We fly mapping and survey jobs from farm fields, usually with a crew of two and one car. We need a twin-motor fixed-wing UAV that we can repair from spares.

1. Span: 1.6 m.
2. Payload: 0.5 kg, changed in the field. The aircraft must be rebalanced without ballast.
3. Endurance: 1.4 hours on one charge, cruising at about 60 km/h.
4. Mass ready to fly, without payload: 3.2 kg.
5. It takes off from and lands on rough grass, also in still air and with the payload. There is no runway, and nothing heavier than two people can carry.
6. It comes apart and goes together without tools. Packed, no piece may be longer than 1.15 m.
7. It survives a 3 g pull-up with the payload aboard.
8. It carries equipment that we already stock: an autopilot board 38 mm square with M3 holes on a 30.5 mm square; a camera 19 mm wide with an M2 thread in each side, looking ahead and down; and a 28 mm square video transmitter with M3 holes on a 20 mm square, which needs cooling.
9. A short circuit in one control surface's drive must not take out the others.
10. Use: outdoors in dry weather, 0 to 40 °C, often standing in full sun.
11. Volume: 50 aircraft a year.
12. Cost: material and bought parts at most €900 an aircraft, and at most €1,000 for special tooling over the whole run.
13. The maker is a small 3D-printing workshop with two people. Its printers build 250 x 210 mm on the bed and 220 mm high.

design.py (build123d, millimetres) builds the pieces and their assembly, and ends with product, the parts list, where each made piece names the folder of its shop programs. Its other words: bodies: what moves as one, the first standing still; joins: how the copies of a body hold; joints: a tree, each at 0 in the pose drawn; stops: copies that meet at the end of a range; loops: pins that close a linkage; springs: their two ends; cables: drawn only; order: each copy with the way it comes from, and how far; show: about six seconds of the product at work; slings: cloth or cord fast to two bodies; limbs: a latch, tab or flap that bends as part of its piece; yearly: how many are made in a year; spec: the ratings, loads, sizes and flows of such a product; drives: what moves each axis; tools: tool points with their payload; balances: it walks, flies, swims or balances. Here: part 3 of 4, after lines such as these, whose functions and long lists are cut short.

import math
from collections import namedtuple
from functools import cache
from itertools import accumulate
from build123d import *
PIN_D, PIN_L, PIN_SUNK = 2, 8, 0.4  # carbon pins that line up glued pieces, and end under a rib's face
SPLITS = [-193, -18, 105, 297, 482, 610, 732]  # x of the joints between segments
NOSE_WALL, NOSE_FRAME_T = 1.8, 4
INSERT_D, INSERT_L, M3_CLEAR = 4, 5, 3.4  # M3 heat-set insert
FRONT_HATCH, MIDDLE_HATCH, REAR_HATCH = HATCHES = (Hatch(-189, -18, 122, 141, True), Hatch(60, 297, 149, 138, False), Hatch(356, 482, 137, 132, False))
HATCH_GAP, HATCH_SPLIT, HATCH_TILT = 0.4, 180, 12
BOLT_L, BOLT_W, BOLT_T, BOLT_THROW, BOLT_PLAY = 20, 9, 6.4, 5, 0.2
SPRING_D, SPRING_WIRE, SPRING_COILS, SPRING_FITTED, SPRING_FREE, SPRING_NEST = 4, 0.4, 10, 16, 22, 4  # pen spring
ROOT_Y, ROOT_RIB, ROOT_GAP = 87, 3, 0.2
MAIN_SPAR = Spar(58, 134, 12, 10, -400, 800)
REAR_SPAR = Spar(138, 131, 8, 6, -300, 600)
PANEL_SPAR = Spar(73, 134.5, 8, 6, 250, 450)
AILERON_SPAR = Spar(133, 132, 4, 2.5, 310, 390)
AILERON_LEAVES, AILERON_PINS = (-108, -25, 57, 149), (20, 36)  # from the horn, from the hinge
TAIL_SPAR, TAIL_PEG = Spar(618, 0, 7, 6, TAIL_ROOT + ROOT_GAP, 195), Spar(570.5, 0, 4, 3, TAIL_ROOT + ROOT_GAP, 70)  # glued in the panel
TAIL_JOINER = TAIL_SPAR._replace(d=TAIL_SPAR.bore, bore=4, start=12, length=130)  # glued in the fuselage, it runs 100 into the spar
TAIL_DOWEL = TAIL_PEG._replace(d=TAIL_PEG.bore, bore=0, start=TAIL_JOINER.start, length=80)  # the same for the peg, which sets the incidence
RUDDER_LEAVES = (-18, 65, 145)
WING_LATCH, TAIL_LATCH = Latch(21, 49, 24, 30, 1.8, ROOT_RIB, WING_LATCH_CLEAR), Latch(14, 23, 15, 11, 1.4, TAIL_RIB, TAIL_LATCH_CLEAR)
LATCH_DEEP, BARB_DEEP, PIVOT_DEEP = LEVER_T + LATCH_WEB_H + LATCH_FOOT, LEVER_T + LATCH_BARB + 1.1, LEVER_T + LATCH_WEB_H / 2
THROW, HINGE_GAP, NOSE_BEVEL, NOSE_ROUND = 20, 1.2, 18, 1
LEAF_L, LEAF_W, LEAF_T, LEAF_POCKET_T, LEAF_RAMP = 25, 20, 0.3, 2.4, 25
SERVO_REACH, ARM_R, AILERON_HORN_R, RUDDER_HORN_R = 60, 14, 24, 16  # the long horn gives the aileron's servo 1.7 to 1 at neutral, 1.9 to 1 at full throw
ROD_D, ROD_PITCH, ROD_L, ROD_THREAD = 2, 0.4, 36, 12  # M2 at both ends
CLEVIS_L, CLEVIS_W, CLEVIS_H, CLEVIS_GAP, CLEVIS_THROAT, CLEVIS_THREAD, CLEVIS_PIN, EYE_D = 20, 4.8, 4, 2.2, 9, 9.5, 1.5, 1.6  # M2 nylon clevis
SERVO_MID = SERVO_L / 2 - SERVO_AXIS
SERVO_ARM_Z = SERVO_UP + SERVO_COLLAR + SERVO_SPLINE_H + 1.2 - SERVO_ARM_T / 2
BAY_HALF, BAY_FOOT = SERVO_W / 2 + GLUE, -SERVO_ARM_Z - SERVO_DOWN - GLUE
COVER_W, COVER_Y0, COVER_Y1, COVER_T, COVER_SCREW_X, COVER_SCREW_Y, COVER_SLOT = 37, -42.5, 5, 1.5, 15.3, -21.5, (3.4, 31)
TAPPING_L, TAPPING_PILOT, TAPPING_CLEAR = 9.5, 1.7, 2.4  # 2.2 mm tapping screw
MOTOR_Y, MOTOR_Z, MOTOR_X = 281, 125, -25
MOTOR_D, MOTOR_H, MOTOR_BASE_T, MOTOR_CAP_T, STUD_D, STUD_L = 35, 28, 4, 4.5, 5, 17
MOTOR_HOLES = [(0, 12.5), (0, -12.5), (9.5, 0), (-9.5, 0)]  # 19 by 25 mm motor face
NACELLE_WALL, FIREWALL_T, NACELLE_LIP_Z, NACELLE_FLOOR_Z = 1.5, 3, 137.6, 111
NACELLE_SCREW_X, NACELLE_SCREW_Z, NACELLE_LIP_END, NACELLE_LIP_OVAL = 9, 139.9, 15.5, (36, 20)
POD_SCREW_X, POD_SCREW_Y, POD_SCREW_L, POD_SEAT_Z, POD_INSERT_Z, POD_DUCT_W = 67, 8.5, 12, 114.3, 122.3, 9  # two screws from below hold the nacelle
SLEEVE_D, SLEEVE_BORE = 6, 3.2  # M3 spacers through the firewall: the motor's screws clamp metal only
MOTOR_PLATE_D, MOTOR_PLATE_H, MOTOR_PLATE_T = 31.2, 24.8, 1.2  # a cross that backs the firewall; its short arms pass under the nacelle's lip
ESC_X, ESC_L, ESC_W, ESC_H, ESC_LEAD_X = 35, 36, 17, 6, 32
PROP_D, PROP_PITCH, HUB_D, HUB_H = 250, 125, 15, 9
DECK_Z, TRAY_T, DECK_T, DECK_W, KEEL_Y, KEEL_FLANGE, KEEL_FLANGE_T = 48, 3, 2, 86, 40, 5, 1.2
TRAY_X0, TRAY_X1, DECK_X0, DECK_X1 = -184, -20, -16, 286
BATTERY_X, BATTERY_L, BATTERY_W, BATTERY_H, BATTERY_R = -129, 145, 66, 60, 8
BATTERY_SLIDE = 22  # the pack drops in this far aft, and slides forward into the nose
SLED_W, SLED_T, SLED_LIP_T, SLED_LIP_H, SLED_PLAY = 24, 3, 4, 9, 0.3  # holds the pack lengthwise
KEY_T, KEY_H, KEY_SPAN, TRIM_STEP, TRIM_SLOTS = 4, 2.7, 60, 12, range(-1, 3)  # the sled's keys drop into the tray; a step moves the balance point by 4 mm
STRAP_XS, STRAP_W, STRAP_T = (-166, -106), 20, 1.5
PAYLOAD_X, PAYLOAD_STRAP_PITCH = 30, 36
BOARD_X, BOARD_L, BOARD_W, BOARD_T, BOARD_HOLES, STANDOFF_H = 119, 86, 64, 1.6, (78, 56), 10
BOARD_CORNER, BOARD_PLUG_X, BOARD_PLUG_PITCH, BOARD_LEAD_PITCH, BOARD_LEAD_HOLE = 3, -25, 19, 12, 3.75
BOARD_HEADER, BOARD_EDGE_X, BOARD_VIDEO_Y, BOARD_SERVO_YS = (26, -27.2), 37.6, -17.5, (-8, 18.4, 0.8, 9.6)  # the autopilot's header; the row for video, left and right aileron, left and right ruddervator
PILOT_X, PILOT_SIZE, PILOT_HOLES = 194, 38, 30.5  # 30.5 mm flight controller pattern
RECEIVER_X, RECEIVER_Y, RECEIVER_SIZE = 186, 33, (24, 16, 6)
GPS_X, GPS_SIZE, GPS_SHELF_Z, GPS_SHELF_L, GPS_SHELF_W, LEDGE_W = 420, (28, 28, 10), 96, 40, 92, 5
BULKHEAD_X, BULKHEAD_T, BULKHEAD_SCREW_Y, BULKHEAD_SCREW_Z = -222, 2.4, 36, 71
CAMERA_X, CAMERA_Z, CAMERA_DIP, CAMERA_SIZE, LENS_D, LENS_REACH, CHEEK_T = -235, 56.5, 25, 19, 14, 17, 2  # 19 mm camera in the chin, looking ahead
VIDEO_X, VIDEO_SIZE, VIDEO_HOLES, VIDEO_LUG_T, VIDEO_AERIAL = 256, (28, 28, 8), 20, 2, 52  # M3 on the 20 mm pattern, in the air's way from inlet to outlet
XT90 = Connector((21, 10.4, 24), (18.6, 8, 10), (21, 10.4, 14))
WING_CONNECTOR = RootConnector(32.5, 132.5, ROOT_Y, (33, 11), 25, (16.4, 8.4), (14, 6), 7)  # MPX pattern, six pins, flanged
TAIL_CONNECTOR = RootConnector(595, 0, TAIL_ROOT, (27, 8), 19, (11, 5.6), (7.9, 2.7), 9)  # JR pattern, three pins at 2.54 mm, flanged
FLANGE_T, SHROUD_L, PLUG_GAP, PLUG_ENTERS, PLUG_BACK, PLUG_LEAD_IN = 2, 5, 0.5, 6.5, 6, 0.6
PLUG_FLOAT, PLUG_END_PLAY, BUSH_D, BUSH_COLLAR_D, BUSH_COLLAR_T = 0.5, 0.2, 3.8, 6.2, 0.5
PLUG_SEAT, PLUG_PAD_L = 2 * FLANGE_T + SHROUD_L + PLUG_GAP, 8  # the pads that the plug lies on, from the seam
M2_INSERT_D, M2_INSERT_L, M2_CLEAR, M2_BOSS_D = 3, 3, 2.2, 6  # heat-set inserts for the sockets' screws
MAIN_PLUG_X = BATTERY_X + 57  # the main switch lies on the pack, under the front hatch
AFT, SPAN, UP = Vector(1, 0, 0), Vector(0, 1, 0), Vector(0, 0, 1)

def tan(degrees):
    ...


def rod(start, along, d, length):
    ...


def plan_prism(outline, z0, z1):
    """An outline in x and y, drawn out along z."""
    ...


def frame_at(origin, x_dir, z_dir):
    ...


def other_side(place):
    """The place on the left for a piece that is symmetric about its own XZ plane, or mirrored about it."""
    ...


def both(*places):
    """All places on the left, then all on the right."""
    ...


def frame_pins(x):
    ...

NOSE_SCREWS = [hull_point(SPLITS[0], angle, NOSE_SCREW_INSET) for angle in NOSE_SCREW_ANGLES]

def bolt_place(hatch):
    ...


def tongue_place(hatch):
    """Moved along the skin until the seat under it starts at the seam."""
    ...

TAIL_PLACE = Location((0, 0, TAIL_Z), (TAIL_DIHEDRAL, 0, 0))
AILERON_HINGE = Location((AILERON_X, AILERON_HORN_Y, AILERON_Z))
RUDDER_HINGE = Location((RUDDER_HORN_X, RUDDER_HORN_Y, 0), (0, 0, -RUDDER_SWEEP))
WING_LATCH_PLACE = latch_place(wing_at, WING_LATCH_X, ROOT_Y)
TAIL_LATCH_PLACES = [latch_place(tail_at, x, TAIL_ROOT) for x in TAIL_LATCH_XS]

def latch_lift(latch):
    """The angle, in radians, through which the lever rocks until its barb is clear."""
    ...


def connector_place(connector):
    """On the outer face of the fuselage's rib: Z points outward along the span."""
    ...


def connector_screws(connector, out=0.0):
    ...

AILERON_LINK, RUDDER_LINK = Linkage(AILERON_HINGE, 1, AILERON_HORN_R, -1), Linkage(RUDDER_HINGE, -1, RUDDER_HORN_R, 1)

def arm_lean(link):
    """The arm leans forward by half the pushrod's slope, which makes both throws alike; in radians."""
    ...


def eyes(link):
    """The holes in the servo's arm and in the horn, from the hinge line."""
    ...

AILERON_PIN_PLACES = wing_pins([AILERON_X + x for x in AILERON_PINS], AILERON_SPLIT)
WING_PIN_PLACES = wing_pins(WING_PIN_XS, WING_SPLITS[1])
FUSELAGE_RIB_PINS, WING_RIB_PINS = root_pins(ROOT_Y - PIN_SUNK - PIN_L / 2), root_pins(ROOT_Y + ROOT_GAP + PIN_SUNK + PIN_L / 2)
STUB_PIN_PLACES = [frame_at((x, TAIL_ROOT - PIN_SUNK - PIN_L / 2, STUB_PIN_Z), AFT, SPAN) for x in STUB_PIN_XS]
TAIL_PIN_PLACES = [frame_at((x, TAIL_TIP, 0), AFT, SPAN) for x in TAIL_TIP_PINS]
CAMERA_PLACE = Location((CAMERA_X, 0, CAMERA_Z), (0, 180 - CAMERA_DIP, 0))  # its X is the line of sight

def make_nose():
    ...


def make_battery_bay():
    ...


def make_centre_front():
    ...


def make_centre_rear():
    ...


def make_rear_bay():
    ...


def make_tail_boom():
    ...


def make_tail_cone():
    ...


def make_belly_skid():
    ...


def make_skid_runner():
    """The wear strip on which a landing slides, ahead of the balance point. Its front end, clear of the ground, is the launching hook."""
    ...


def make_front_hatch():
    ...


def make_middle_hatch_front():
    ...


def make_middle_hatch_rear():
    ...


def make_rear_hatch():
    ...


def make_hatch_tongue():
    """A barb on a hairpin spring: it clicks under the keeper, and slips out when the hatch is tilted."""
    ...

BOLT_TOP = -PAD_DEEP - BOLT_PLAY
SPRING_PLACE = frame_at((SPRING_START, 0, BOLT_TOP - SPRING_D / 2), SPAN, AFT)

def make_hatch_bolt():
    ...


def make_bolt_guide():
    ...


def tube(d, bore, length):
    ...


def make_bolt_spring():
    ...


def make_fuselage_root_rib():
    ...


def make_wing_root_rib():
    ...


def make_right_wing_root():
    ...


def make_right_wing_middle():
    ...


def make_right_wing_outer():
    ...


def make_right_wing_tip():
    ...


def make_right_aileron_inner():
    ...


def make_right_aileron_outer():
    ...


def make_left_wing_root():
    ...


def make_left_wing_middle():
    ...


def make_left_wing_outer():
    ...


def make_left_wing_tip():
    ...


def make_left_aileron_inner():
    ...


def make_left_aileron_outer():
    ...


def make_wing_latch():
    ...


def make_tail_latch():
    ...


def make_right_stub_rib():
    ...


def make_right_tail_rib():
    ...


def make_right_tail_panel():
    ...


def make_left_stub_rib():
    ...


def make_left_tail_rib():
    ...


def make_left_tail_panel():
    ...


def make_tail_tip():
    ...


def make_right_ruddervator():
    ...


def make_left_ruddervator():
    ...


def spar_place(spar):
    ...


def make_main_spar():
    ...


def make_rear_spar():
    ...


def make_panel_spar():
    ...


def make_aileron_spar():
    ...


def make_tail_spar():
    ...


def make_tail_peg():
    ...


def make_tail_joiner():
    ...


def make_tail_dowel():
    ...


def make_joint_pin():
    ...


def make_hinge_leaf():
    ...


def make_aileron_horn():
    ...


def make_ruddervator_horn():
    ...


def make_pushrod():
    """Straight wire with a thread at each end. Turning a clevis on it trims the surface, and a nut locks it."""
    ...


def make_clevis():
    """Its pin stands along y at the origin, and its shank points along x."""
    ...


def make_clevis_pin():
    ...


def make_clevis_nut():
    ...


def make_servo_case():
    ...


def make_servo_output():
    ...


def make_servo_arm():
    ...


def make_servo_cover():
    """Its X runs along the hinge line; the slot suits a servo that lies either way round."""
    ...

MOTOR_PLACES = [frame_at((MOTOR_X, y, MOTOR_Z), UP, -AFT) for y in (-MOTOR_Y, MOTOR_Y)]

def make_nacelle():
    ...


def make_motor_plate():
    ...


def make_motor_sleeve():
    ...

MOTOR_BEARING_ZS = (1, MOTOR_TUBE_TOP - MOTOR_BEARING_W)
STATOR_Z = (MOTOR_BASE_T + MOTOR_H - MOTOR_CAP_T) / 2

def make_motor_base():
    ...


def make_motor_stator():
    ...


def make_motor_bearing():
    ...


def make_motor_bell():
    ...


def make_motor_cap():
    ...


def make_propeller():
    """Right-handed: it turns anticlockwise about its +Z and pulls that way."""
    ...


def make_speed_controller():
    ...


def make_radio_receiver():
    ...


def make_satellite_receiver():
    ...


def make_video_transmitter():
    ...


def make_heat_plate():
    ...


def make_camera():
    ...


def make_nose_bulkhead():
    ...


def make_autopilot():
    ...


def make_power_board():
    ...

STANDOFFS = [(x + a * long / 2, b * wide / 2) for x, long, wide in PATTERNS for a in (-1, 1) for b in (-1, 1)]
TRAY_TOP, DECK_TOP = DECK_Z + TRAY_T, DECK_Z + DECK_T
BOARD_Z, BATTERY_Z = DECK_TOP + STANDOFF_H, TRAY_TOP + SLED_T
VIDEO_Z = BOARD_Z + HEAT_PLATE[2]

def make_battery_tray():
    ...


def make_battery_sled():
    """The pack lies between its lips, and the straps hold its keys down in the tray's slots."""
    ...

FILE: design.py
def make_avionics_deck():
    with BuildPart() as deck:
        with BuildSketch():
            with Locations(((DECK_X0 + DECK_X1) / 2, 0)):
                RectangleRounded(DECK_X1 - DECK_X0, DECK_W, 5)
            with Locations(*STANDOFFS):
                Circle(M3_CLEAR / 2, mode=Mode.SUBTRACT)
            with Locations((BOARD_X, 0)):  # the strip between each pair of windows lies on the centre keel
                with GridLocations(0, 36, 1, 2):
                    RectangleRounded(62, 28, 8, mode=Mode.SUBTRACT)
            with Locations((PILOT_X, 0)):
                with GridLocations(0, 24, 1, 2):
                    RectangleRounded(20, 16, 6, mode=Mode.SUBTRACT)
            with Locations((VIDEO_X - 3, 0)):  # air reaches the heat plate from below
                with GridLocations(0, 51, 1, 2):
                    RectangleRounded(54, 19, 8, mode=Mode.SUBTRACT)
            with Locations((PAYLOAD_X, 0)):  # strap slots for the payload
                with GridLocations(PAYLOAD_STRAP_PITCH, 56, 2, 2):
                    SlotOverall(STRAP_W + 4, 3.5, mode=Mode.SUBTRACT)
                with GridLocations(PAYLOAD_STRAP_PITCH, 0, 2, 1):
                    RectangleRounded(24, 32, 8, mode=Mode.SUBTRACT)
        extrude(amount=DECK_T)
    return deck.part


def make_satellite_shelf():
    with BuildPart() as shelf:
        with BuildSketch():
            RectangleRounded(GPS_SHELF_L, GPS_SHELF_W, 3)
            with GridLocations(0, 56, 1, 2):
                RectangleRounded(26, 16, 5, mode=Mode.SUBTRACT)
        extrude(amount=DECK_T)
    return shelf.part


def make_battery():
    with BuildPart() as pack:
        with BuildSketch(Plane.YZ):
            RectangleRounded(BATTERY_W, BATTERY_H, BATTERY_R, align=(Align.CENTER, Align.MIN))
        extrude(amount=BATTERY_L / 2, both=True)
        chamfer(pack.faces().filter_by(Axis.X).edges(), 1.5)
    return pack.part


def make_battery_strap():
    with BuildPart() as strap:
        with BuildSketch(Plane.YZ):
            for grow, mode in ((STRAP_T, Mode.ADD), (0, Mode.SUBTRACT)):
                half, top, low, r = BATTERY_W / 2 + grow, BATTERY_H + grow, -SLED_T - TRAY_T - grow, BATTERY_R + grow
                with BuildSketch(mode=mode) as loop:
                    Polygon((-half, low), (half, low), (half, top), (-half, top), align=None)
                    fillet(loop.vertices().group_by(Axis.Y)[-1], r)
                    fillet(loop.vertices().group_by(Axis.Y)[0], 0.5 + grow)
        extrude(amount=STRAP_W / 2, both=True)
    return strap.part


def keyed(width, height):
    """A connector's face: two corners are cut, so that it goes in one way only."""
    cut = height / 4
    return [(-width / 2, -height / 2), (width / 2 - cut, -height / 2), (width / 2, cut - height / 2), (width / 2, height / 2 - cut), (width / 2 - cut, height / 2), (-width / 2, height / 2)]


def make_main_socket():
    width, height, deep = XT90.nose
    with BuildPart() as socket:
        Box(*XT90.socket, align=(Align.CENTER, Align.CENTER, Align.MAX))
        add(plan_prism(keyed(width + 0.1, height + 0.1), -deep, 0), mode=Mode.SUBTRACT)
    return socket.part


def make_main_plug():
    width, height, deep = XT90.nose
    with BuildPart() as plug:
        Box(*XT90.grip, align=(Align.CENTER, Align.CENTER, Align.MIN))
        add(plan_prism(keyed(width, height), -deep, 0))
        chamfer(plug.edges().group_by(Axis.Z)[0], 0.3)
    return plug.part


def flanged_body(connector, z0, z1, flange_z, hole):
    with BuildPart() as body:
        with BuildSketch(Plane.XY.offset(z0)):
            Rectangle(*connector.body)
        extrude(amount=z1 - z0)
        with BuildSketch(Plane.XY.offset(flange_z)):
            SlotOverall(*connector.flange)
            with GridLocations(connector.holes, 0, 2, 1):
                Circle(hole / 2, mode=Mode.SUBTRACT)
        extrude(amount=FLANGE_T)
    return body.part


def root_socket(connector):
    """Its flange lies on the rib, on z = 0."""
    mouth, (width, height) = FLANGE_T + SHROUD_L, connector.nose
    with BuildPart() as socket:
        add(flanged_body(connector, -connector.back, mouth, 0, M2_CLEAR))
        add(plan_prism(keyed(width + 0.1, height + 0.1), mouth - PLUG_ENTERS - PLUG_GAP, mouth), mode=Mode.SUBTRACT)
        chamfer(socket.faces().sort_by(Axis.Z)[-1].inner_wires()[0].edges(), PLUG_LEAD_IN)
    return socket.part


def root_plug(connector):
    """Drawn from the same origin as its socket."""
    face = PLUG_SEAT - FLANGE_T
    with BuildPart() as plug:
        add(flanged_body(connector, face, PLUG_SEAT + PLUG_BACK, face, BUSH_D + 2 * PLUG_FLOAT))
        add(plan_prism(keyed(*connector.nose), face - PLUG_GAP - PLUG_ENTERS, face))
        chamfer(plug.edges().group_by(Axis.Z)[0], PLUG_LEAD_IN)
    return plug.part


def make_power_socket():
    return root_socket(WING_CONNECTOR)


def make_power_plug():
    return root_plug(WING_CONNECTOR)


def make_signal_socket():
    return root_socket(TAIL_CONNECTOR)


def make_signal_plug():
    return root_plug(TAIL_CONNECTOR)


def make_plug_bush():
    """Its screw clamps it to the pad, on z = 0, and leaves the plug's flange free under its collar."""
    with BuildPart() as bush:
        add([rod((0, 0, 0), UP, BUSH_D, FLANGE_T + PLUG_END_PLAY), rod((0, 0, FLANGE_T + PLUG_END_PLAY), UP, BUSH_COLLAR_D, BUSH_COLLAR_T)])
        Hole(TAPPING_CLEAR / 2)
    return bush.part


# ================================================================ fasteners: the origin is the face that bears, the shank points down
def cap_screw(length):
    with BuildPart() as screw:
        add([rod((0, 0, 0), UP, 5.5, 3), rod((0, 0, 0), -UP, 3, length)])
        chamfer(screw.edges().group_by(Axis.Z)[0] + screw.edges().group_by(Axis.Z)[-1], 0.3)
        with BuildSketch(Plane.XY.offset(3)):
            RegularPolygon(1.25, 6, major_radius=False)
        extrude(amount=-1.6, mode=Mode.SUBTRACT)
    return screw.part


def pan_screw(d, length, head, high, point):
    with BuildPart() as screw:
        with BuildSketch(Plane.XZ):
            Polygon((0, -length), (d / 2 - point / 2, -length), (d / 2, point - length), (d / 2, 0), (head / 2, 0), (head / 2, high * 0.55), (head / 3, high), (0, high), align=None)
        revolve(axis=Axis.Z)
        with Locations((0, 0, high)):
            Box(d, 0.5, 1.8, mode=Mode.SUBTRACT)
            Box(0.5, d, 1.8, mode=Mode.SUBTRACT)
    return screw.part


def make_short_screw():
    return cap_screw(6)


def make_long_screw():
    return cap_screw(8)


def make_tapping_screw():
    return pan_screw(2.2, TAPPING_L, 4.2, 1.8, 1.8)


def make_pod_screw():
    return cap_screw(POD_SCREW_L)


def make_small_screw():
    return pan_screw(2, 6, 4, 1.6, 0.3)


def heat_set_insert(thread, d, length):
    with BuildPart() as insert:
        add(rod((0, 0, 0), -UP, d, length))
        Hole(thread / 2)
    return insert.part


def make_insert():
    return heat_set_insert(3, INSERT_D, INSERT_L)


def make_socket_insert():
    return heat_set_insert(2, M2_INSERT_D, M2_INSERT_L)


def make_standoff():
    with BuildPart() as standoff:
        with BuildSketch():
            RegularPolygon(2.75, 6, major_radius=False)
            Circle(1.5, mode=Mode.SUBTRACT)
        extrude(amount=STANDOFF_H)
    return standoff.part


def make_propeller_washer():
    return tube(10, 5.3, 1)


def make_propeller_nut():
    with BuildPart() as nut:
        with BuildSketch():
            RegularPolygon(4, 6, major_radius=False)
        extrude(amount=4.7)
        add(rod((0, 0, 4.7), UP, 7.5, 1.5))
        chamfer(nut.edges().group_by(Axis.Z)[-1], 0.55)
        Hole(STUD_D / 2)
    return nut.part


# ================================================================ places, the left side first
LINKS = [AILERON_LINK, RUDDER_LINK._replace(hinge=TAIL_PLACE * RUDDER_HINGE)]


def linkages(local):
    """Places for the left and right aileron, then for the left and right ruddervator."""
    return [place for link in LINKS for place in both(link.hinge * local(link))]


def along_rod(link, share, way=1):
    """A place between the arm's hole (0) and the horn's (1), whose X runs toward the horn or away from it."""
    arm, horn = eyes(link)
    return frame_at(arm + (horn - arm) * share, (horn - arm) * way, (horn - arm).cross(SPAN))


def turned_over(place):
    """Left and right place of a tail piece that is symmetric about its chord plane."""
    return [other_side(place) * Rot(180, 0, 0), place]


SERVO_PLACES = linkages(lambda link: frame_at((-SERVO_REACH, -SERVO_ARM_Z, 0), AFT * -link.way, SPAN))
ARM_PLACES = linkages(lambda link: frame_at((-SERVO_REACH, -SERVO_ARM_Z, 0), eyes(link)[0] + AFT * SERVO_REACH, SPAN))
ROD_PLACES = linkages(lambda link: along_rod(link, 0.5))
CLEVIS_PLACES = linkages(lambda link: along_rod(link, 0)) + linkages(lambda link: along_rod(link, 1, -1))
CLEVIS_PIN_PLACES = [place for end in (0, 1) for place in linkages(lambda link: frame_at(eyes(link)[end], AFT, SPAN))]
COVER_PLACES = linkages(lambda link: frame_at((link.way * SERVO_MID - SERVO_REACH, 0, -BAY_HALF), SPAN, -UP))
LEAF_PLACES = [place for hinge, leaves in ((AILERON_HINGE, AILERON_LEAVES), (TAIL_PLACE * RUDDER_HINGE, RUDDER_LEAVES)) for place in both(*(hinge * Pos(0, y, 0) for y in leaves))]
PIN_PLACES = [place for x in SPLITS[1:-1] for place in frame_pins(x)] + both(*AILERON_PIN_PLACES) + both(*(TAIL_PLACE * place for place in TAIL_PIN_PLACES))
PIN_PLACES += both(*FUSELAGE_RIB_PINS) + both(*WING_RIB_PINS) + both(*WING_PIN_PLACES) + both(*(TAIL_PLACE * place for place in STUB_PIN_PLACES))
TAIL_LATCHES = both(*(TAIL_PLACE * place for place in TAIL_LATCH_PLACES))
POD_SCREW_YS = [y + off for y in (-MOTOR_Y, MOTOR_Y) for off in (-POD_SCREW_Y, POD_SCREW_Y)]
MAIN_PLUG_PLACE = frame_at((MAIN_PLUG_X, 0, BATTERY_Z + BATTERY_H + XT90.grip[1] / 2), SPAN, -AFT)
POWER_PLACES, SIGNAL_PLACES = both(connector_place(WING_CONNECTOR)), both(TAIL_PLACE * connector_place(TAIL_CONNECTOR))
FLANGE_PLACES = both(*connector_screws(WING_CONNECTOR)) + both(*(TAIL_PLACE * place for place in connector_screws(TAIL_CONNECTOR)))
BUSH_PLACES = [place * Location((0, 0, PLUG_SEAT), (180, 0, 0)) for place in FLANGE_PLACES]

if __name__ == "__main__":
    here, left_tail = Location(), other_side(TAIL_PLACE)

    tongue, bolt, guide, spring = make_hatch_tongue(), make_hatch_bolt(), make_bolt_guide(), make_bolt_spring()
    fuselage_rib, wing_rib, wing_latch, tail_latch = make_fuselage_root_rib(), make_wing_root_rib(), make_wing_latch(), make_tail_latch()
    tail_tip, aileron_horn, ruddervator_horn = make_tail_tip(), make_aileron_horn(), make_ruddervator_horn()
    panel_spar, aileron_spar, tail_spar, tail_peg, pin, leaf = make_panel_spar(), make_aileron_spar(), make_tail_spar(), make_tail_peg(), make_joint_pin(), make_hinge_leaf()
    case, output, arm, pushrod, cover = make_servo_case(), make_servo_output(), make_servo_arm(), make_pushrod(), make_servo_cover()
    clevis, clevis_pin, clevis_nut = make_clevis(), make_clevis_pin(), make_clevis_nut()
    nacelle, controller, propeller, washer, nut = make_nacelle(), make_speed_controller(), make_propeller(), make_propeller_washer(), make_propeller_nut()
    base, stator, bearing, bell, cap = make_motor_base(), make_motor_stator(), make_motor_bearing(), make_motor_bell(), make_motor_cap()
    power_socket, power_plug, signal_socket, signal_plug = make_power_socket(), make_power_plug(), make_signal_socket(), make_signal_plug()
    short_screw, long_screw, tapping_screw, pod_screw, small_screw = make_short_screw(), make_long_screw(), make_tapping_screw(), make_pod_screw(), make_small_screw()
    tail_joiner, tail_dowel, motor_plate, motor_sleeve, plug_bush, socket_insert = make_tail_joiner(), make_tail_dowel(), make_motor_plate(), make_motor_sleeve(), make_plug_bush(), make_socket_insert()
    insert, standoff, strap = make_insert(), make_standoff(), make_battery_strap()
    assembly = Compound(children=[
        here * make_nose(),  # Nose-1
        here * make_battery_bay(),  # Battery bay-1
        here * make_centre_front(),  # Centre front-1
        here * make_centre_rear(),  # Centre rear-1
        here * make_rear_bay(),  # Rear bay-1
        here * make_tail_boom(),  # Tail boom-1
        here * make_tail_cone(),  # Tail cone-1
        here * make_belly_skid(),  # Belly skid-1
        here * make_skid_runner(),  # Skid runner-1
        *[place * pin for place in PIN_PLACES],  # Joint pin
        *[frame_at(at, SPAN, AFT) * insert for at in NOSE_SCREWS],  # Insert
        *[frame_at(at + AFT * NOSE_FRAME_T, SPAN, AFT) * long_screw for at in NOSE_SCREWS],  # Nose screw
        here * make_front_hatch(),  # Front hatch-1
        here * make_middle_hatch_front(),  # Middle hatch front-1
        here * make_middle_hatch_rear(),  # Middle hatch rear-1
        here * make_rear_hatch(),  # Rear hatch-1
        *[tongue_place(hatch) * tongue for hatch in HATCHES],  # Hatch tongue
        *[bolt_place(hatch) * bolt for hatch in HATCHES],  # Hatch bolt
        *[bolt_place(hatch) * guide for hatch in HATCHES],  # Bolt guide
        *[bolt_place(hatch) * SPRING_PLACE * spring for hatch in HATCHES],  # Bolt spring
        *[Pos(0, side * (ROOT_Y - ROOT_RIB / 2), 0) * fuselage_rib for side in (-1, 1)],  # Fuselage root rib
        *[Pos(0, side * (ROOT_Y + ROOT_GAP + ROOT_RIB / 2), 0) * wing_rib for side in (-1, 1)],  # Wing root rib
        here * make_left_wing_root(),  # Left wing root-1
        here * make_right_wing_root(),  # Right wing root-1
        here * make_left_wing_middle(),  # Left wing middle-1
        here * make_right_wing_middle(),  # Right wing middle-1
        here * make_left_wing_outer(),  # Left wing outer-1
        here * make_right_wing_outer(),  # Right wing outer-1
        here * make_left_wing_tip(),  # Left wing tip-1
        here * make_right_wing_tip(),  # Right wing tip-1
        here * make_left_aileron_inner(),  # Left aileron inner-1
        here * make_right_aileron_inner(),  # Right aileron inner-1
        here * make_left_aileron_outer(),  # Left aileron outer-1
        here * make_right_aileron_outer(),  # Right aileron outer-1
        *[place * wing_latch for place in both(WING_LATCH_PLACE)],  # Wing latch
        spar_place(MAIN_SPAR) * make_main_spar(),  # Main spar-1
        spar_place(REAR_SPAR) * make_rear_spar(),  # Rear spar-1
        *[place * panel_spar for place in both(spar_place(PANEL_SPAR))],  # Panel spar
        *[place * aileron_spar for place in both(spar_place(AILERON_SPAR))],  # Aileron spar
        left_tail * make_left_stub_rib(),  # Left stub rib-1
        TAIL_PLACE * make_right_stub_rib(),  # Right stub rib-1
        left_tail * make_left_tail_rib(),  # Left tail rib-1
        TAIL_PLACE * make_right_tail_rib(),  # Right tail rib-1
        left_tail * make_left_tail_panel(),  # Left tail panel-1
        TAIL_PLACE * make_right_tail_panel(),  # Right tail panel-1
        *[place * tail_tip for place in turned_over(TAIL_PLACE)],  # Tail tip
        left_tail * make_left_ruddervator(),  # Left ruddervator-1
        TAIL_PLACE * make_right_ruddervator(),  # Right ruddervator-1
        *[place * tail_latch for place in TAIL_LATCHES],  # Tail latch
        *[place * tail_spar for place in both(TAIL_PLACE * spar_place(TAIL_SPAR))],  # Tail spar
        *[place * tail_peg for place in both(TAIL_PLACE * spar_place(TAIL_PEG))],  # Tail peg
        *[place * tail_joiner for place in both(TAIL_PLACE * spar_place(TAIL_JOINER))],  # Tail joiner
        *[place * tail_dowel for place in both(TAIL_PLACE * spar_place(TAIL_DOWEL))],  # Tail dowel
        *[place * leaf for place in LEAF_PLACES],  # Hinge leaf
        *[place * aileron_horn for place in both(AILERON_HINGE)],  # Aileron horn
        *[place * ruddervator_horn for place in both(TAIL_PLACE * RUDDER_HINGE)],  # Ruddervator horn
        *[place * case for place in SERVO_PLACES],  # Servo case
        *[place * output for place in ARM_PLACES],  # Servo output
        *[place * arm for place in ARM_PLACES],  # Servo arm
        *[place * pushrod for place in ROD_PLACES],  # Pushrod
        *[place * clevis for place in CLEVIS_PLACES],  # Clevis
        *[place * clevis_pin for place in CLEVIS_PIN_PLACES],  # Clevis pin
        *[place * frame_at((CLEVIS_L, 0, 0), SPAN, AFT) * clevis_nut for place in CLEVIS_PLACES],  # Clevis nut
        *[place * cover for place in COVER_PLACES],  # Servo cover
        *[place * Pos(COVER_SCREW_Y, y, COVER_T) * tapping_screw for place in COVER_PLACES for y in (-COVER_SCREW_X, COVER_SCREW_X)],  # Cover screw
        *[Pos(0, y, 0) * nacelle for y in (-MOTOR_Y, MOTOR_Y)],  # Nacelle
        *[Pos(NACELLE_SCREW_X, y, NACELLE_SCREW_Z) * tapping_screw for y in (-MOTOR_Y, MOTOR_Y)],  # Nacelle screw
        *[Location((POD_SCREW_X, y, POD_INSERT_Z), (180, 0, 0)) * insert for y in POD_SCREW_YS],  # Wing insert
        *[Location((POD_SCREW_X, y, POD_SEAT_Z), (180, 0, 0)) * pod_screw for y in POD_SCREW_YS],  # Pod screw
        *[Pos(ESC_X, y, NACELLE_FLOOR_Z) * controller for y in (-MOTOR_Y, MOTOR_Y)],  # Speed controller
        *[place * base for place in MOTOR_PLACES],  # Motor base
        *[place * stator for place in MOTOR_PLACES],  # Motor stator
        *[place * Pos(0, 0, z) * bearing for place in MOTOR_PLACES for z in MOTOR_BEARING_ZS],  # Motor bearing
        *[place * bell for place in MOTOR_PLACES],  # Motor bell
        *[place * cap for place in MOTOR_PLACES],  # Motor cap
        *[place * Pos(*at, -FIREWALL_T) * motor_sleeve for place in MOTOR_PLACES for at in MOTOR_HOLES],  # Motor sleeve
        *[place * Pos(0, 0, -FIREWALL_T - MOTOR_PLATE_T) * motor_plate for place in MOTOR_PLACES],  # Motor plate
        *[place * Location((*at, -FIREWALL_T - MOTOR_PLATE_T), (180, 0, 0)) * long_screw for place in MOTOR_PLACES for at in MOTOR_HOLES],  # Motor screw
        *[place * Pos(0, 0, MOTOR_H) * propeller for place in MOTOR_PLACES],  # Propeller
        *[place * Pos(0, 0, MOTOR_H + HUB_H) * washer for place in MOTOR_PLACES],  # Propeller washer
        *[place * Pos(0, 0, MOTOR_H + HUB_H + 1) * nut for place in MOTOR_PLACES],  # Propeller nut
        *[place * power_socket for place in POWER_PLACES],  # Power socket
        *[place * power_plug for place in POWER_PLACES],  # Power plug
        *[place * signal_socket for place in SIGNAL_PLACES],  # Signal socket
        *[place * signal_plug for place in SIGNAL_PLACES],  # Signal plug
        *[place * socket_insert for place in FLANGE_PLACES],  # Socket insert
        *[place * Pos(0, 0, FLANGE_T) * small_screw for place in FLANGE_PLACES],  # Socket screw
        *[place * plug_bush for place in BUSH_PLACES],  # Plug bush
        *[place * Pos(0, 0, FLANGE_T + PLUG_END_PLAY + BUSH_COLLAR_T) * tapping_screw for place in BUSH_PLACES],  # Plug screw
        Pos(0, 0, DECK_Z) * make_battery_tray(),  # Battery tray-1
        Pos(BATTERY_X, 0, TRAY_TOP) * make_battery_sled(),  # Battery sled-1
        Pos(BATTERY_X, 0, BATTERY_Z) * make_battery(),  # Battery-1
        MAIN_PLUG_PLACE * make_main_plug(),  # Main plug-1
        MAIN_PLUG_PLACE * make_main_socket(),  # Main socket-1
        *[Pos(x, 0, BATTERY_Z) * strap for x in STRAP_XS],  # Battery strap
        Pos(0, 0, DECK_Z) * make_avionics_deck(),  # Avionics deck-1
        *[Pos(*at, DECK_TOP) * standoff for at in STANDOFFS],  # Standoff
        *[Location((*at, DECK_Z), (180, 0, 0)) * short_screw for at in STANDOFFS],  # Deck screw
        *[Pos(*at, BOARD_Z + BOARD_T) * short_screw for at in STANDOFFS[:8]],  # Board screw
        *[Pos(*at, VIDEO_Z + VIDEO_LUG_T) * short_screw for at in STANDOFFS[8:]],  # Transmitter screw
        Pos(BOARD_X, 0, BOARD_Z) * make_power_board(),  # Power board-1
        Pos(PILOT_X, 0, BOARD_Z) * make_autopilot(),  # Autopilot-1
        Pos(RECEIVER_X, RECEIVER_Y, DECK_TOP) * make_radio_receiver(),  # Radio receiver-1
        Pos(GPS_X, 0, GPS_SHELF_Z) * make_satellite_shelf(),  # Satellite shelf-1
        Pos(GPS_X, 0, GPS_SHELF_Z + DECK_T) * make_satellite_receiver(),  # Satellite receiver-1
        here * make_nose_bulkhead(),  # Nose bulkhead-1
        *[place * tapping_screw for place in both(frame_at((BULKHEAD_X + BULKHEAD_T, BULKHEAD_SCREW_Y, BULKHEAD_SCREW_Z), UP, AFT))],  # Bulkhead screw
        CAMERA_PLACE * make_camera(),  # Camera-1
        *[place * small_screw for place in both(frame_at((CAMERA_X, CAMERA_SIZE / 2 + CHEEK_T, CAMERA_Z), AFT, SPAN))],  # Camera screw
        Pos(VIDEO_X, 0, BOARD_Z) * make_heat_plate(),  # Heat plate-1
        Pos(VIDEO_X, 0, VIDEO_Z) * make_video_transmitter(),  # Video transmitter-1
    ])


# ================================================================ the product
SIDES = [("Left", 1, -1), ("Right", 2, 1)]  # name, number of its copy in a pair, sign of y
GREY, DARK, RED = "#b5b5b8 plastic", "#5c5c60 plastic", "#c00000 plastic"
MOTOR = "brushless outrunner motor 35 x 28, M3 at 19 and 25, 900 KV, 14.8 V 25 A, sensorless, shaft 5"
SERVO_RATED, SERVO_STALL, SERVO_SPEED = 0.06, 0.18, 600  # N m, and degrees a second
SERVO = f"hobby servo micro 13 g, metal gears, potentiometer, 5 V, {SERVO_STALL} N m"
CLEVIS = f"nylon clevis M2 with {CLEVIS_PIN} mm push-in pin"
WING_PLUG = "flanged wing connector pair, MPX pattern, keyed, 6 pins, 35 A a pin"
TAIL_PLUG = "flanged servo connector pair, JR pattern, keyed, 3 pins at 2.54 mm, 3 A"
MAIN_PLUG = "XT90-S anti-spark connector pair, 90 A"
SEGMENTS = ["Battery bay", "Centre front", "Centre rear", "Rear bay", "Tail boom", "Tail cone"]
HATCH_NAMES = ["front", "middle", "rear"]
BOLT_SHELLS, TONGUE_SHELLS = ["Front hatch-1", "Middle hatch front-1", "Rear hatch-1"], ["Front hatch-1", "Middle hatch rear-1", "Rear hatch-1"]
TONGUE_KEEPERS = ["Battery bay-1", "Rear bay-1", "Tail boom-1"]


def copies(piece, first, last):
    return [f"{piece}-{k}" for k in range(first, last + 1)]


def spot(place, x=0, y=0, z=0):
    return [round(v, 3) for v in (place * Pos(x, y, z)).position]


def way(place, x=0, y=0, z=0):
    return [round(v, 5) for v in ((place * Pos(x, y, z)).position - place.position).normalized()]


def made(material, finish, *names):
    return {name: {"folder": name.lower().replace(" ", "_"), "material": material, "finish": finish} for name in names}


def bought(what, material, finish, grams, **more):
    return {"bought": what, "material": material, "finish": finish, "grams": grams, **more}


def carbon(spar, note=""):
    grams = round(math.pi / 4 * (spar.d**2 - spar.bore**2) * spar.length * 1.55e-3, 1)
    section = f"tube {spar.d} x {spar.bore}" if spar.bore else f"rod {spar.d}"
    return bought(f"carbon fibre {section} x {spar.length}{note}", "carbon fibre", "black plastic", grams)


def tapped(d, pitch, start, end):
    return {"male": False, "d": d, "pitch": pitch, "from": start, "to": end}


def handed(*names):
    return [f"{side} {name}" for name in names for side, _, _ in SIDES]


def put(names, towards=None, travel=0, **more):
    return {"put": [names] if isinstance(names, str) else names, **({"from": list(towards), "travel": travel} if towards else {}), **more}


pieces = {
    **made("ASA", GREY, *SEGMENTS, "Front hatch", "Middle hatch front", "Middle hatch rear", "Rear hatch", "Tail tip", *handed("wing root", "wing middle", "wing outer", "wing tip", "tail panel")),
    **made("ASA", DARK, *handed("aileron inner", "aileron outer", "ruddervator")),
    **made("PETG", GREY, "Nose", "Fuselage root rib", "Wing root rib", *handed("stub rib", "tail rib"), "Servo cover", "Aileron horn", "Ruddervator horn", "Hatch tongue", "Bolt guide", "Battery sled"),
    **made("PETG", DARK, "Belly skid", "Skid runner"),
    **made("PETG", RED, "Wing latch", "Tail latch", "Hatch bolt"),
    **made("ASA", GREY, "Nacelle", "Nose bulkhead"),
    **made("plywood", "birch", "Battery tray", "Avionics deck", "Satellite shelf"),
    **made("stainless steel 304", "stainless steel", "Pushrod", "Bolt spring"),
    **made("aluminium 5052-H32", "aluminium", "Motor plate", "Heat plate"),
    **made("FR4", "green", "Power board"),
    "Main spar": carbon(MAIN_SPAR), "Rear spar": carbon(REAR_SPAR), "Panel spar": carbon(PANEL_SPAR), "Aileron spar": carbon(AILERON_SPAR),
    "Tail spar": carbon(TAIL_SPAR, ", roll-wrapped"), "Tail peg": carbon(TAIL_PEG, ", roll-wrapped"),
    "Tail joiner": carbon(TAIL_JOINER, ", ground to telescope"), "Tail dowel": carbon(TAIL_DOWEL, ", ground to telescope"),
    "Joint pin": bought(f"carbon fibre rod {PIN_D} x {PIN_L}", "carbon fibre", "black plastic", 0.05),
    "Hinge leaf": bought(f"polyester CA hinge leaf {LEAF_W} x {LEAF_L}", "polyester fabric", "white plastic", 0.15, flexible=True),
    "Servo case": bought(SERVO, "pa6, glass-filled", "black plastic", 12.7),
    "Servo output": bought(SERVO, "brass", "brass", 0.7),
    "Servo arm": bought(SERVO, "pom", "white plastic", 0.4),
    "Clevis": bought(CLEVIS, "pa6", "white plastic", 0.3, threads=[tapped(ROD_D, ROD_PITCH, [CLEVIS_L, 0, 0], [CLEVIS_L - CLEVIS_THREAD, 0, 0])]),
    "Clevis pin": bought(CLEVIS, "stainless steel", "stainless steel", 0.1),
    "Clevis nut": {"bought": "ISO4032 M2"},
    "Motor base": bought(MOTOR, "aluminium 7075", "#4d6270 paint", 11, threads=[tapped(3, 0.5, [*at, 0], [*at, MOTOR_BASE_T]) for at in MOTOR_HOLES]),
    "Motor stator": bought(MOTOR, "copper on silicon steel", "#2c6b34 paint", 36),
    "Motor bearing": bought(MOTOR, "bearing steel", "steel", 1),
    "Motor bell": bought(MOTOR, "steel with neodymium magnets", "#2b2b2d paint", 21),
    "Motor cap": bought(MOTOR, "aluminium with a steel shaft", "aluminium", 10, threads=[{"male": True, "d": STUD_D, "pitch": 0.8, "from": [0, 0, MOTOR_H], "to": [0, 0, MOTOR_H + STUD_L]}]),
    "Propeller": bought("two-blade propeller 10 x 5 in, right-hand, bore 5", "pa6, glass-filled", "#545457 plastic", 14),
    "Propeller washer": {"bought": "ISO7089 M5", "finish": "blackened steel"},
    "Propeller nut": {"bought": "ISO7040 M5", "finish": "blackened steel"},
    "Speed controller": bought("brushless speed controller 40 A, 2 to 6 cells, with brake", "FR4 in heat-shrink sleeve", "black plastic", 14),
    "Main socket": bought(MAIN_PLUG, "pa6", "yellow plastic", 7),
    "Main plug": bought(MAIN_PLUG, "pa6", "yellow plastic", 8),
    "Power socket": bought(WING_PLUG, "pa6", "green plastic", 4),
    "Power plug": bought(WING_PLUG, "pa6", "green plastic", 4),
    "Signal socket": bought(TAIL_PLUG, "pa6", "black plastic", 1.2),
    "Signal plug": bought(TAIL_PLUG, "pa6", "black plastic", 1.2),
    "Plug bush": bought(f"collared spacer bush {BUSH_D} x {FLANGE_T + PLUG_END_PLAY}, bore {TAPPING_CLEAR}", "brass", "brass", 0.2),
    "Motor sleeve": bought(f"aluminium round spacer M3 x {FIREWALL_T}, plain, outside {SLEEVE_D}", "aluminium", "plain aluminium", 0.16),
    "Battery": bought("lithium-ion battery pack 4S4P 21700, 14.4 V 18 Ah, with protection, fuse and thermistor", "cells in heat-shrink sleeve", "#2456a6 plastic", 1150),
    "Battery strap": bought(f"hook-and-loop strap {STRAP_W} x 400, non-slip", "fabric", "black fabric", 6),
    "Autopilot": bought("autopilot flight controller board with gyros, accelerometers and barometer, 30.5 mm holes, 5 V 1.5 W", "FR4", "black plastic", 20),
    "Radio receiver": bought("2.4 GHz radio receiver module with aerial, 5 V 0.5 W", "FR4 in heat-shrink sleeve", "black plastic", 4),
    "Satellite receiver": bought("GNSS receiver module with compass, 5 V 0.3 W", "ceramic on FR4", "#c9b48a plastic", 14),
    "Video transmitter": bought("5.8 GHz video transmitter module with aerial, 20 mm holes, low power until armed, 7 to 26 V 4 W", "aluminium", "black anodised", 16),
    "Camera": bought("FPV camera 19 x 19 with a 2.1 mm wide-angle lens, 5 V 0.6 W", "ABS", "black plastic", 9, threads=[tapped(2, 0.4, [0, y * CAMERA_SIZE / 2, 0], [0, y * (CAMERA_SIZE / 2 - 5), 0]) for y in (-1, 1)]),
    "Standoff": bought(f"hexagon standoff M3 x {STANDOFF_H}, aluminium", "aluminium 6061", "aluminium", 0.5, threads=[tapped(3, 0.5, [0, 0, 0], [0, 0, STANDOFF_H])]),
    "Insert": {"bought": f"INSERT M3x{INSERT_L}"}, "Wing insert": {"bought": f"INSERT M3x{INSERT_L}"}, "Socket insert": {"bought": f"INSERT M2x{M2_INSERT_L}"},
    "Nose screw": {"bought": "ISO4762 M3x8"}, "Motor screw": {"bought": "ISO4762 M3x8"},
    "Deck screw": {"bought": "ISO4762 M3x6"}, "Board screw": {"bought": "ISO4762 M3x6"}, "Transmitter screw": {"bought": "ISO4762 M3x6"},
    "Pod screw": {"bought": f"ISO4762 M3x{POD_SCREW_L}"},
    "Cover screw": {"bought": f"TAPPING 2.2x{TAPPING_L}"}, "Bulkhead screw": {"bought": f"TAPPING 2.2x{TAPPING_L}"}, "Plug screw": {"bought": f"TAPPING 2.2x{TAPPING_L}"},
    "Nacelle screw": {"bought": f"TAPPING 2.2x{TAPPING_L}", "finish": "blackened steel"},
    "Camera screw": {"bought": "ISO7045 M2x6"}, "Socket screw": {"bought": "ISO7045 M2x6"},
}

# Screws in metal threads go in with a threadlocker that is safe on plastics; the propeller nuts lock by their nylon rings.
bodies, joints, loops, drives, stops, springs, limbs, joins, slings = {"airframe": []}, [], [], [], [], [], [], [], []


def glue(piece, *others):
    joins.extend([piece, other, "glue"] for other in others)


def tape(piece, seat):
    glue(piece, seat)  # double-sided foam tape, which peels off


# ---------------------------------------------------------------- fuselage and equipment
for k, (ahead, behind) in enumerate(zip(SEGMENTS, SEGMENTS[1:])):
    glue(f"{ahead}-1", f"{behind}-1")
    for name in copies("Joint pin", 2 * k + 1, 2 * k + 2):
        glue(name, f"{ahead}-1", f"{behind}-1")
joins += [[name, "Nose-1", "press"] for name in copies("Insert", 1, 4)]  # melted in by their knurls
joins += [[name, "Battery-1", "tie"] for name in copies("Battery strap", 1, 2)]  # drawn tight round pack, sled and tray, and shut by hook and loop
glue("Belly skid-1", "Centre front-1", "Centre rear-1")
glue("Skid runner-1", "Battery bay-1", "Centre front-1")
glue("Battery tray-1", "Battery bay-1")
glue("Avionics deck-1", "Centre front-1", "Centre rear-1")
glue("Satellite shelf-1", "Rear bay-1")
tape("Main plug-1", "Battery-1")
tape("Radio receiver-1", "Avionics deck-1")
tape("Satellite receiver-1", "Satellite shelf-1")
glue("Middle hatch front-1", "Middle hatch rear-1")

order = [
    {"group": "camera", "steps": [put("Nose bulkhead-1"), put("Camera-1", -AFT, 30), put("Camera screw-1", -SPAN, 10), put("Camera screw-2", SPAN, 10)]},
    {"group": "nose", "steps": [put("Nose-1"), put(copies("Insert", 1, 4), AFT, 10), put("@camera", path=[[12 * v for v in way(CAMERA_PLACE, x=-1)], [60, 0, 0]]), put(copies("Bulkhead screw", 1, 2), AFT, 40)]},
    {"group": "deck", "steps": [
        put("Avionics deck-1"), put(copies("Standoff", 1, 12), UP, 10), put(copies("Deck screw", 1, 12), -UP, 10), put(["Power board-1", "Autopilot-1", "Radio receiver-1", "Heat plate-1"], UP, 20),
        put("Video transmitter-1", UP, 20), put(copies("Board screw", 1, 8) + copies("Transmitter screw", 1, 4), UP, 20)]},
    {"group": "rear bay", "steps": [put("Rear bay-1"), put("Satellite shelf-1", -AFT, 150), put("Satellite receiver-1", UP, 60)]},
    put("Battery bay-1"), put("@nose", -AFT, 20), put(copies("Nose screw", 1, 4), AFT, 15), put("Battery tray-1", AFT, 175),
    put(copies("Joint pin", 1, 2), AFT, 12), put("Centre front-1", AFT, 20),
    put(copies("Joint pin", 3, 4), AFT, 12), put("Centre rear-1", AFT, 20), put("@deck", AFT, 320),
    put(copies("Joint pin", 5, 6), AFT, 12), put("@rear bay", AFT, 20),
    put(copies("Joint pin", 7, 8), AFT, 12), put("Tail boom-1", AFT, 20),
    put(copies("Joint pin", 9, 10), AFT, 12), put("Tail cone-1", AFT, 20), put("Belly skid-1", -UP, 60), put("Skid runner-1", -UP, 20),
]


# ---------------------------------------------------------------- control surfaces
def hang_surface(name, k, hinge, link, skins, fixed, leaves, horn):
    """A surface on its leaves, moved by servo k through arm, pushrod and horn. Gives the steps that fit them to the panel."""
    case, output, arm, pushrod, cover = (f"{piece}-{k}" for piece in ("Servo case", "Servo output", "Servo arm", "Pushrod", "Servo cover"))
    clevises, pins, nuts = ([f"{piece}-{k}", f"{piece}-{k + 4}"] for piece in ("Clevis", "Clevis pin", "Clevis nut"))
    axis, aft, down, (arm_eye, horn_eye) = way(hinge, y=1), way(hinge, x=1), way(hinge, z=-1), eyes(link)
    leverage = link.horn * math.cos(2 * arm_lean(link)) / ARM_R  # at neutral, where it is least
    bodies.update({name: [*skins, horn], f"{name} servo": [output, arm], f"{name} pushrod": [pushrod, *clevises, *pins, *nuts]})
    joints.extend([
        {"name": name, "type": "hinge", "on": "airframe", "moves": name, "at": spot(hinge), "axis": axis, "range": [-THROW, THROW], "flexes": leaves[0][0]},
        {"name": f"{name} servo", "type": "hinge", "on": "airframe", "moves": f"{name} servo", "at": spot(hinge, -SERVO_REACH), "axis": axis},
        {"name": f"{name} pushrod", "type": "hinge", "on": f"{name} servo", "moves": f"{name} pushrod", "at": spot(hinge, *arm_eye), "axis": axis}])
    loops.append({"between": [f"{name} pushrod", name], "at": spot(hinge, *horn_eye), "axis": axis})
    drives.append({"joint": name, "by": [case, output], "rated": round(SERVO_RATED * leverage, 3), "peak": round(SERVO_STALL * leverage, 3), "speed": round(SERVO_SPEED / leverage)})
    for leaf_name, panel_name, skin in leaves:
        glue(leaf_name, panel_name, skin)
    slings.extend([leaf_name, "airframe", name] for leaf_name, _, _ in leaves[1:])
    glue(horn, skins[0])
    glue(case, fixed)  # a dab of hot glue, which alcohol lifts
    joins.extend([pin, clevis, "press"] for pin, clevis in zip(pins, clevises))
    ends = [put(end, way(ROD_PLACES[k - 1], x=side), 12) for pair in (nuts, clevises) for end, side in zip(pair, (-1, 1))]
    order.append({"group": f"{name} pushrod", "steps": [put(pushrod), *ends]})
    return [put([leaf_name for leaf_name, _, _ in leaves], aft, 20), put(f"@{name}", aft, 75), put([case, output, arm], down, 30), put(cover, down, 15),
            put(copies("Cover screw", 2 * k - 1, 2 * k), down, 12), put(f"@{name} pushrod", down, 15), put(pins, way(CLEVIS_PIN_PLACES[k - 1], z=1), 8)]


def press_latch(name, piece, place, latch, rib):
    box = [[-latch.inner - 1, -latch.width, -PIVOT_DEEP], [latch.outer + 1, latch.width, 1]]
    limbs.append({"name": name, "of": piece, "box": box, "at": spot(place, latch.pivot, 0, -PIVOT_DEEP), "axis": way(place, y=1), "range": [0, round(math.degrees(latch_lift(latch)), 1)]})
    joins.append([piece, rib, "snap"])


def fit_socket(name, fixings, side):
    return [put(fixings["Socket insert"], side, 6), put(name, side, 15), put(fixings["Socket screw"], side, 15)]


def fit_plug(name, fixings, side):
    return [put(part, side, 20) for part in (name, fixings["Plug bush"], fixings["Plug screw"])]


# ---------------------------------------------------------------- wings and tail panels
snap_on = [put("Main spar-1", SPAN, 500), put("Rear spar-1", SPAN, 400)]
propellers = []
for side, n, sign in SIDES:
    low, out = side.lower(), SPAN * sign
    root, middle, outer, tip, inner_aileron, outer_aileron, fin, rudder, stub_rib, fin_rib = (f"{side} {piece}-1" for piece in (
        "wing root", "wing middle", "wing outer", "wing tip", "aileron inner", "aileron outer", "tail panel", "ruddervator", "stub rib", "tail rib"))
    tail, motor = both(TAIL_PLACE)[n - 1], MOTOR_PLACES[n - 1]
    wing_hinge, tail_hinge = both(AILERON_HINGE)[n - 1], both(TAIL_PLACE * RUDDER_HINGE)[n - 1]
    along = way(tail, y=sign)
    aileron_pins, tip_pins, fuselage_rib_pins, wing_rib_pins, middle_pins, stub_pins = (copies("Joint pin", 9 + 4 * k + 2 * n, 10 + 4 * k + 2 * n) for k in range(6))
    wing_fixings, tail_fixings = ({piece: copies(piece, first, first + 1) for piece in ("Socket insert", "Socket screw", "Plug bush", "Plug screw")} for first in (2 * n - 1, 2 * n + 3))
    sleeves, joiners = copies("Motor sleeve", 4 * n - 3, 4 * n), [f"Tail joiner-{n}", f"Tail dowel-{n}"]
    motor_parts = [f"Motor base-{n}", f"Motor stator-{n}", *copies("Motor bearing", 2 * n - 1, 2 * n), f"Motor bell-{n}", f"Motor cap-{n}"]
    fin_latches, wing_inserts, pod_screws = (copies(piece, 2 * n - 1, 2 * n) for piece in ("Tail latch", "Wing insert", "Pod screw"))

    # Latches and tail joiners are glued with their panel tried on the fuselage, which sets them to each other; the order shows no trial fit
    glue(f"Fuselage root rib-{n}", "Centre front-1", "Centre rear-1", *fuselage_rib_pins)
    glue(f"Wing root rib-{n}", root, *wing_rib_pins)
    glue(root, middle, f"Wing latch-{n}", *wing_rib_pins, *middle_pins)
    glue(middle, *middle_pins)
    for pin_name, segment in zip(fuselage_rib_pins + stub_pins, ("Centre front-1", "Centre rear-1", "Tail boom-1", "Tail cone-1")):
        glue(pin_name, segment)
    for inserts, seat in ((wing_inserts, root), (wing_fixings["Socket insert"], f"Fuselage root rib-{n}"), (tail_fixings["Socket insert"], stub_rib)):
        joins += [[name, seat, "press"] for name in inserts]  # melted in by their knurls
    glue(outer, middle, tip)
    glue(f"Panel spar-{n}", root, middle, outer, tip)
    glue(f"Aileron spar-{n}", middle, outer, tip)
    glue(inner_aileron, outer_aileron, *aileron_pins)
    glue(outer_aileron, *aileron_pins)
    tape(f"Speed controller-{n}", f"Nacelle-{n}")
    glue(f"Nacelle-{n}", *sleeves)
    glue(stub_rib, "Tail boom-1", "Tail cone-1", *joiners, *stub_pins)
    glue(f"Tail joiner-{n}", "Tail cone-1")
    glue(f"Tail dowel-{n}", "Tail boom-1")
    glue(fin_rib, fin, f"Tail spar-{n}", f"Tail peg-{n}")
    glue(fin, f"Tail tip-{n}", f"Tail spar-{n}", f"Tail peg-{n}", *fin_latches, *tip_pins)
    glue(f"Tail tip-{n}", *tip_pins)
    press_latch(f"{low} wing latch", f"Wing latch-{n}", both(WING_LATCH_PLACE)[n - 1], WING_LATCH, f"Fuselage root rib-{n}")
    for which, name, place in zip(("front", "rear"), fin_latches, TAIL_LATCHES[2 * n - 2:]):
        press_latch(f"{low} {which} tail latch", name, place, TAIL_LATCH, stub_rib)

    bodies[f"{low} propeller"] = [f"{piece}-{n}" for piece in ("Motor bell", "Motor cap", "Propeller", "Propeller washer", "Propeller nut")]
    joints.append({"name": f"{low} propeller", "type": "hinge", "on": "airframe", "moves": f"{low} propeller", "at": spot(motor, z=STATOR_Z), "axis": way(motor, z=1)})
    drives.append({"joint": f"{low} propeller", "by": [f"Motor stator-{n}", f"Motor bell-{n}"], "rated": 0.17, "peak": 0.25, "speed": 60000})

    wing_leaves = list(zip(copies("Hinge leaf", 4 * n - 3, 4 * n), (middle, middle, outer, outer), (inner_aileron, inner_aileron, outer_aileron, outer_aileron)))
    tail_leaves = [(name, fin, rudder) for name in copies("Hinge leaf", 3 * n + 6, 3 * n + 8)]
    order += [
        {"group": f"{low} root rib", "steps": [put(f"Fuselage root rib-{n}"), *fit_socket(f"Power socket-{n}", wing_fixings, out)]}, put(fuselage_rib_pins, out, 12), put(f"@{low} root rib", out, 25),
        {"group": f"{low} stub rib", "steps": [put(stub_rib), *fit_socket(f"Signal socket-{n}", tail_fixings, along)]}, put(stub_pins, along, 12), put(f"@{low} stub rib", along, 25), put(joiners, along, 35),
        {"group": f"{low} aileron", "steps": [put(inner_aileron), put(aileron_pins, out, 12), put(outer_aileron, out, 15), put(f"Aileron horn-{n}", -UP, 20)]},
        {"group": f"{low} nacelle", "steps": [
            put(f"Nacelle-{n}"), put(sleeves, -AFT, 8), put(f"Motor plate-{n}", path=[[45, 0, 0], [0, 0, 40]]), put(motor_parts, -AFT, 20),
            put(copies("Motor screw", 4 * n - 3, 4 * n), path=[[58, 0, 0], [0, 0, 40]]), put(f"Speed controller-{n}", UP, 40)]},
        {"group": f"{low} wing", "steps": [
            put(root), put(wing_inserts, -UP, 10), put(f"Panel spar-{n}", out, 60), put(middle_pins, out, 12), put(middle, out, 400), put(f"Aileron spar-{n}", out, 210), put(outer, out, 190), put(tip, out, 25),
            put(wing_rib_pins, -out, 12), put(f"Wing root rib-{n}", -out, 15), put(f"Wing latch-{n}", way(both(WING_LATCH_PLACE)[n - 1], z=1), 15),
            *fit_plug(f"Power plug-{n}", wing_fixings, -out),
            *hang_surface(f"{low} aileron", n, wing_hinge, AILERON_LINK, [inner_aileron, outer_aileron, *aileron_pins], middle, wing_leaves, f"Aileron horn-{n}"),
            put(f"@{low} nacelle", (-1, 0, -0.03), 95), put(pod_screws, -UP, 20), put(f"Nacelle screw-{n}", UP, 15)]},
        {"group": f"{low} ruddervator", "steps": [put(rudder), put(f"Ruddervator horn-{n}", way(tail, z=-1), 20)]},
        {"group": f"{low} tail", "steps": [
            put(fin), put([f"Tail spar-{n}", f"Tail peg-{n}"], way(tail, y=-sign), 200), put(fin_rib, way(tail, y=-sign), 40),
            *(put(name, way(TAIL_LATCHES[2 * n - 2 + k], z=1), 15) for k, name in enumerate(fin_latches)),
            *fit_plug(f"Signal plug-{n}", tail_fixings, way(tail, y=-sign)),
            *hang_surface(f"{low} ruddervator", 2 + n, tail_hinge, RUDDER_LINK, [rudder], fin, tail_leaves, f"Ruddervator horn-{n}"),
            put(tip_pins, along, 12), put(f"Tail tip-{n}", along, 15)]}]
    snap_on += [put(f"@{low} wing", out, 320), put(f"@{low} tail", along, 110)]
    propellers += [put(f"{piece}-{n}", -AFT, 25) for piece in ("Propeller", "Propeller washer", "Propeller nut")]

# The straps are threaded through the tray before it is glued in, and lie open over the sills until the pack is in
order += [*snap_on, {"group": "pack", "steps": [put("Battery-1"), put("Main plug-1", UP, 10), put("Battery sled-1", -UP, 15)]},
          put("@pack", path=[[0, 0, KEY_H + 0.5], [BATTERY_SLIDE, 0, 0], [0, 0, 120]]), put(copies("Battery strap", 1, 2), in_place="threaded"), put("Main socket-1", AFT, 15)]

# ---------------------------------------------------------------- hatches
for n, (name, hatch) in enumerate(zip(HATCH_NAMES, HATCHES), 1):
    place, hook, shell, body = bolt_place(hatch), tongue_place(hatch), BOLT_SHELLS[n - 1], f"{name} hatch bolt"
    bodies[body] = [f"Hatch bolt-{n}"]
    joints.append({"name": body, "type": "slide", "on": "airframe", "moves": body, "at": spot(place, BOLT_L / 2, 0, BOLT_TOP - BOLT_T / 2), "axis": way(place, x=1), "range": [0, BOLT_THROW]})
    stops += [{"joint": body, "at": 0, "between": [f"Hatch bolt-{n}", shell]}, {"joint": body, "at": BOLT_THROW, "between": [f"Hatch bolt-{n}", f"Bolt guide-{n}"]}]
    springs.append({"copy": f"Bolt spring-{n}", "from": [body, spot(place * SPRING_PLACE)], "to": ["airframe", spot(place * SPRING_PLACE, z=SPRING_FITTED)]})
    glue(f"Bolt guide-{n}", shell)
    glue(f"Hatch tongue-{n}", TONGUE_SHELLS[n - 1])
    joins.append([f"Hatch tongue-{n}", TONGUE_KEEPERS[n - 1], "snap"])
    halves = [put(shell), put(TONGUE_SHELLS[n - 1], AFT, 10)] if shell != TONGUE_SHELLS[n - 1] else [put(shell)]
    order += [
        {"group": f"{name} hatch", "steps": [*halves, put(f"Hatch tongue-{n}", way(hook, z=-1), 10), *(put(f"{piece}-{n}", way(place, z=-1), 10) for piece in ("Hatch bolt", "Bolt spring", "Bolt guide"))]},
        put(f"@{name} hatch", turn={"at": spot(place), "axis": way(place, y=-1), "angle": HATCH_TILT}, path=[[BOLT_THROW * v for v in way(place, 1, 0, tan(HATCH_TILT))], [0, 0, 45]])]
order += propellers

# ---------------------------------------------------------------- leads
# Battery rail, 14.4 V, 10 A in cruise and 50 A for the launch: pack, XT90-S anti-spark plug (the main switch), 10 AWG pair soldered into the power board, current shunt.
#   Power board, 16 AWG pair, two 35 A pins of each wing's connector, 40 A speed controller, three phases to its motor: 25 A a side.
#   Power board, 0.75 A fuse, 26 AWG pair, video transmitter: 0.3 A. The transmitter feeds the camera with 5 V, and the autopilot keeps it at low power until armed.
# Avionics rail, 5 V, 2 A: a step-down converter of its own on the power board, four-core lead (5 V, ground, battery voltage, battery current), autopilot, radio and satellite receivers: 0.6 A.
# Servo rail, 5 V, 5 A: a second converter, a 1.1 A self-resetting fuse and a 24 AWG pair for each of the four servos, root connector: 0.8 A each at stall.
#   Autopilot, one signal core to each servo and a throttle pair to each speed controller, through the root connectors. A wing's two signal grounds share a pin.
# The motors have no encoders or holding brakes. The radio's disarm switch, loss of signal or the battery plug stops them.
# Every lead ends in a plug, and each servo and speed controller has its own close by; only the main plug and the root connectors are drawn
cables = []
BOARD_TOP, PILOT_TOP, ESC_TOP = BOARD_Z + BOARD_T, BOARD_Z + BOARD_T + 8, NACELLE_FLOOR_Z + ESC_H
PILOT_PORT, POLE, PLUG_X = PILOT_SIZE / 2 - 4, 3.6, BOARD_X + BOARD_PLUG_X
CORES = [("red rubber", -POLE), ("black rubber", POLE)]
SERVO_CORES, THROTTLE_CORES, SUPPLY_CORES, DATA_CORES = ("brown", "red", "orange"), ("black", "white"), ("black", "red"), ("black", "red", "yellow", "white")
EDGE_X, PIN_ROW = BOARD_X + BOARD_EDGE_X, 2


def lead(d, finish, *points, sign=1):
    """Each point is a place and the way that the lead runs there."""
    def flip(v):
        return [round(c * k, 3) for c, k in zip(v, (1, sign, 1))]

    cables.append({"d": d, "finish": finish, "through": [["airframe", flip(at), flip(Vector(*towards).normalized())] for at, towards in points]})


def flat_lead(d, colours, *points, sign=1):
    """Cores side by side; they lie level where the lead ends."""
    ways = [Vector(*towards).normalized() for _, towards in points]
    across = [ways[-1].cross(UP).normalized() if abs(ways[-1].Z) < 0.9 else AFT]
    for here, after in zip(ways[-2::-1], ways[::-1]):
        across.insert(0, across[0] - (here + after) * (across[0].dot(here) / (1 + here.dot(after))))
    for k, colour in enumerate(colours):
        off = d * (k - (len(colours) - 1) / 2)
        lead(d, f"{colour} rubber", *((Vector(*at) + side * off, towards) for (at, towards), side in zip(points, across)), sign=sign)
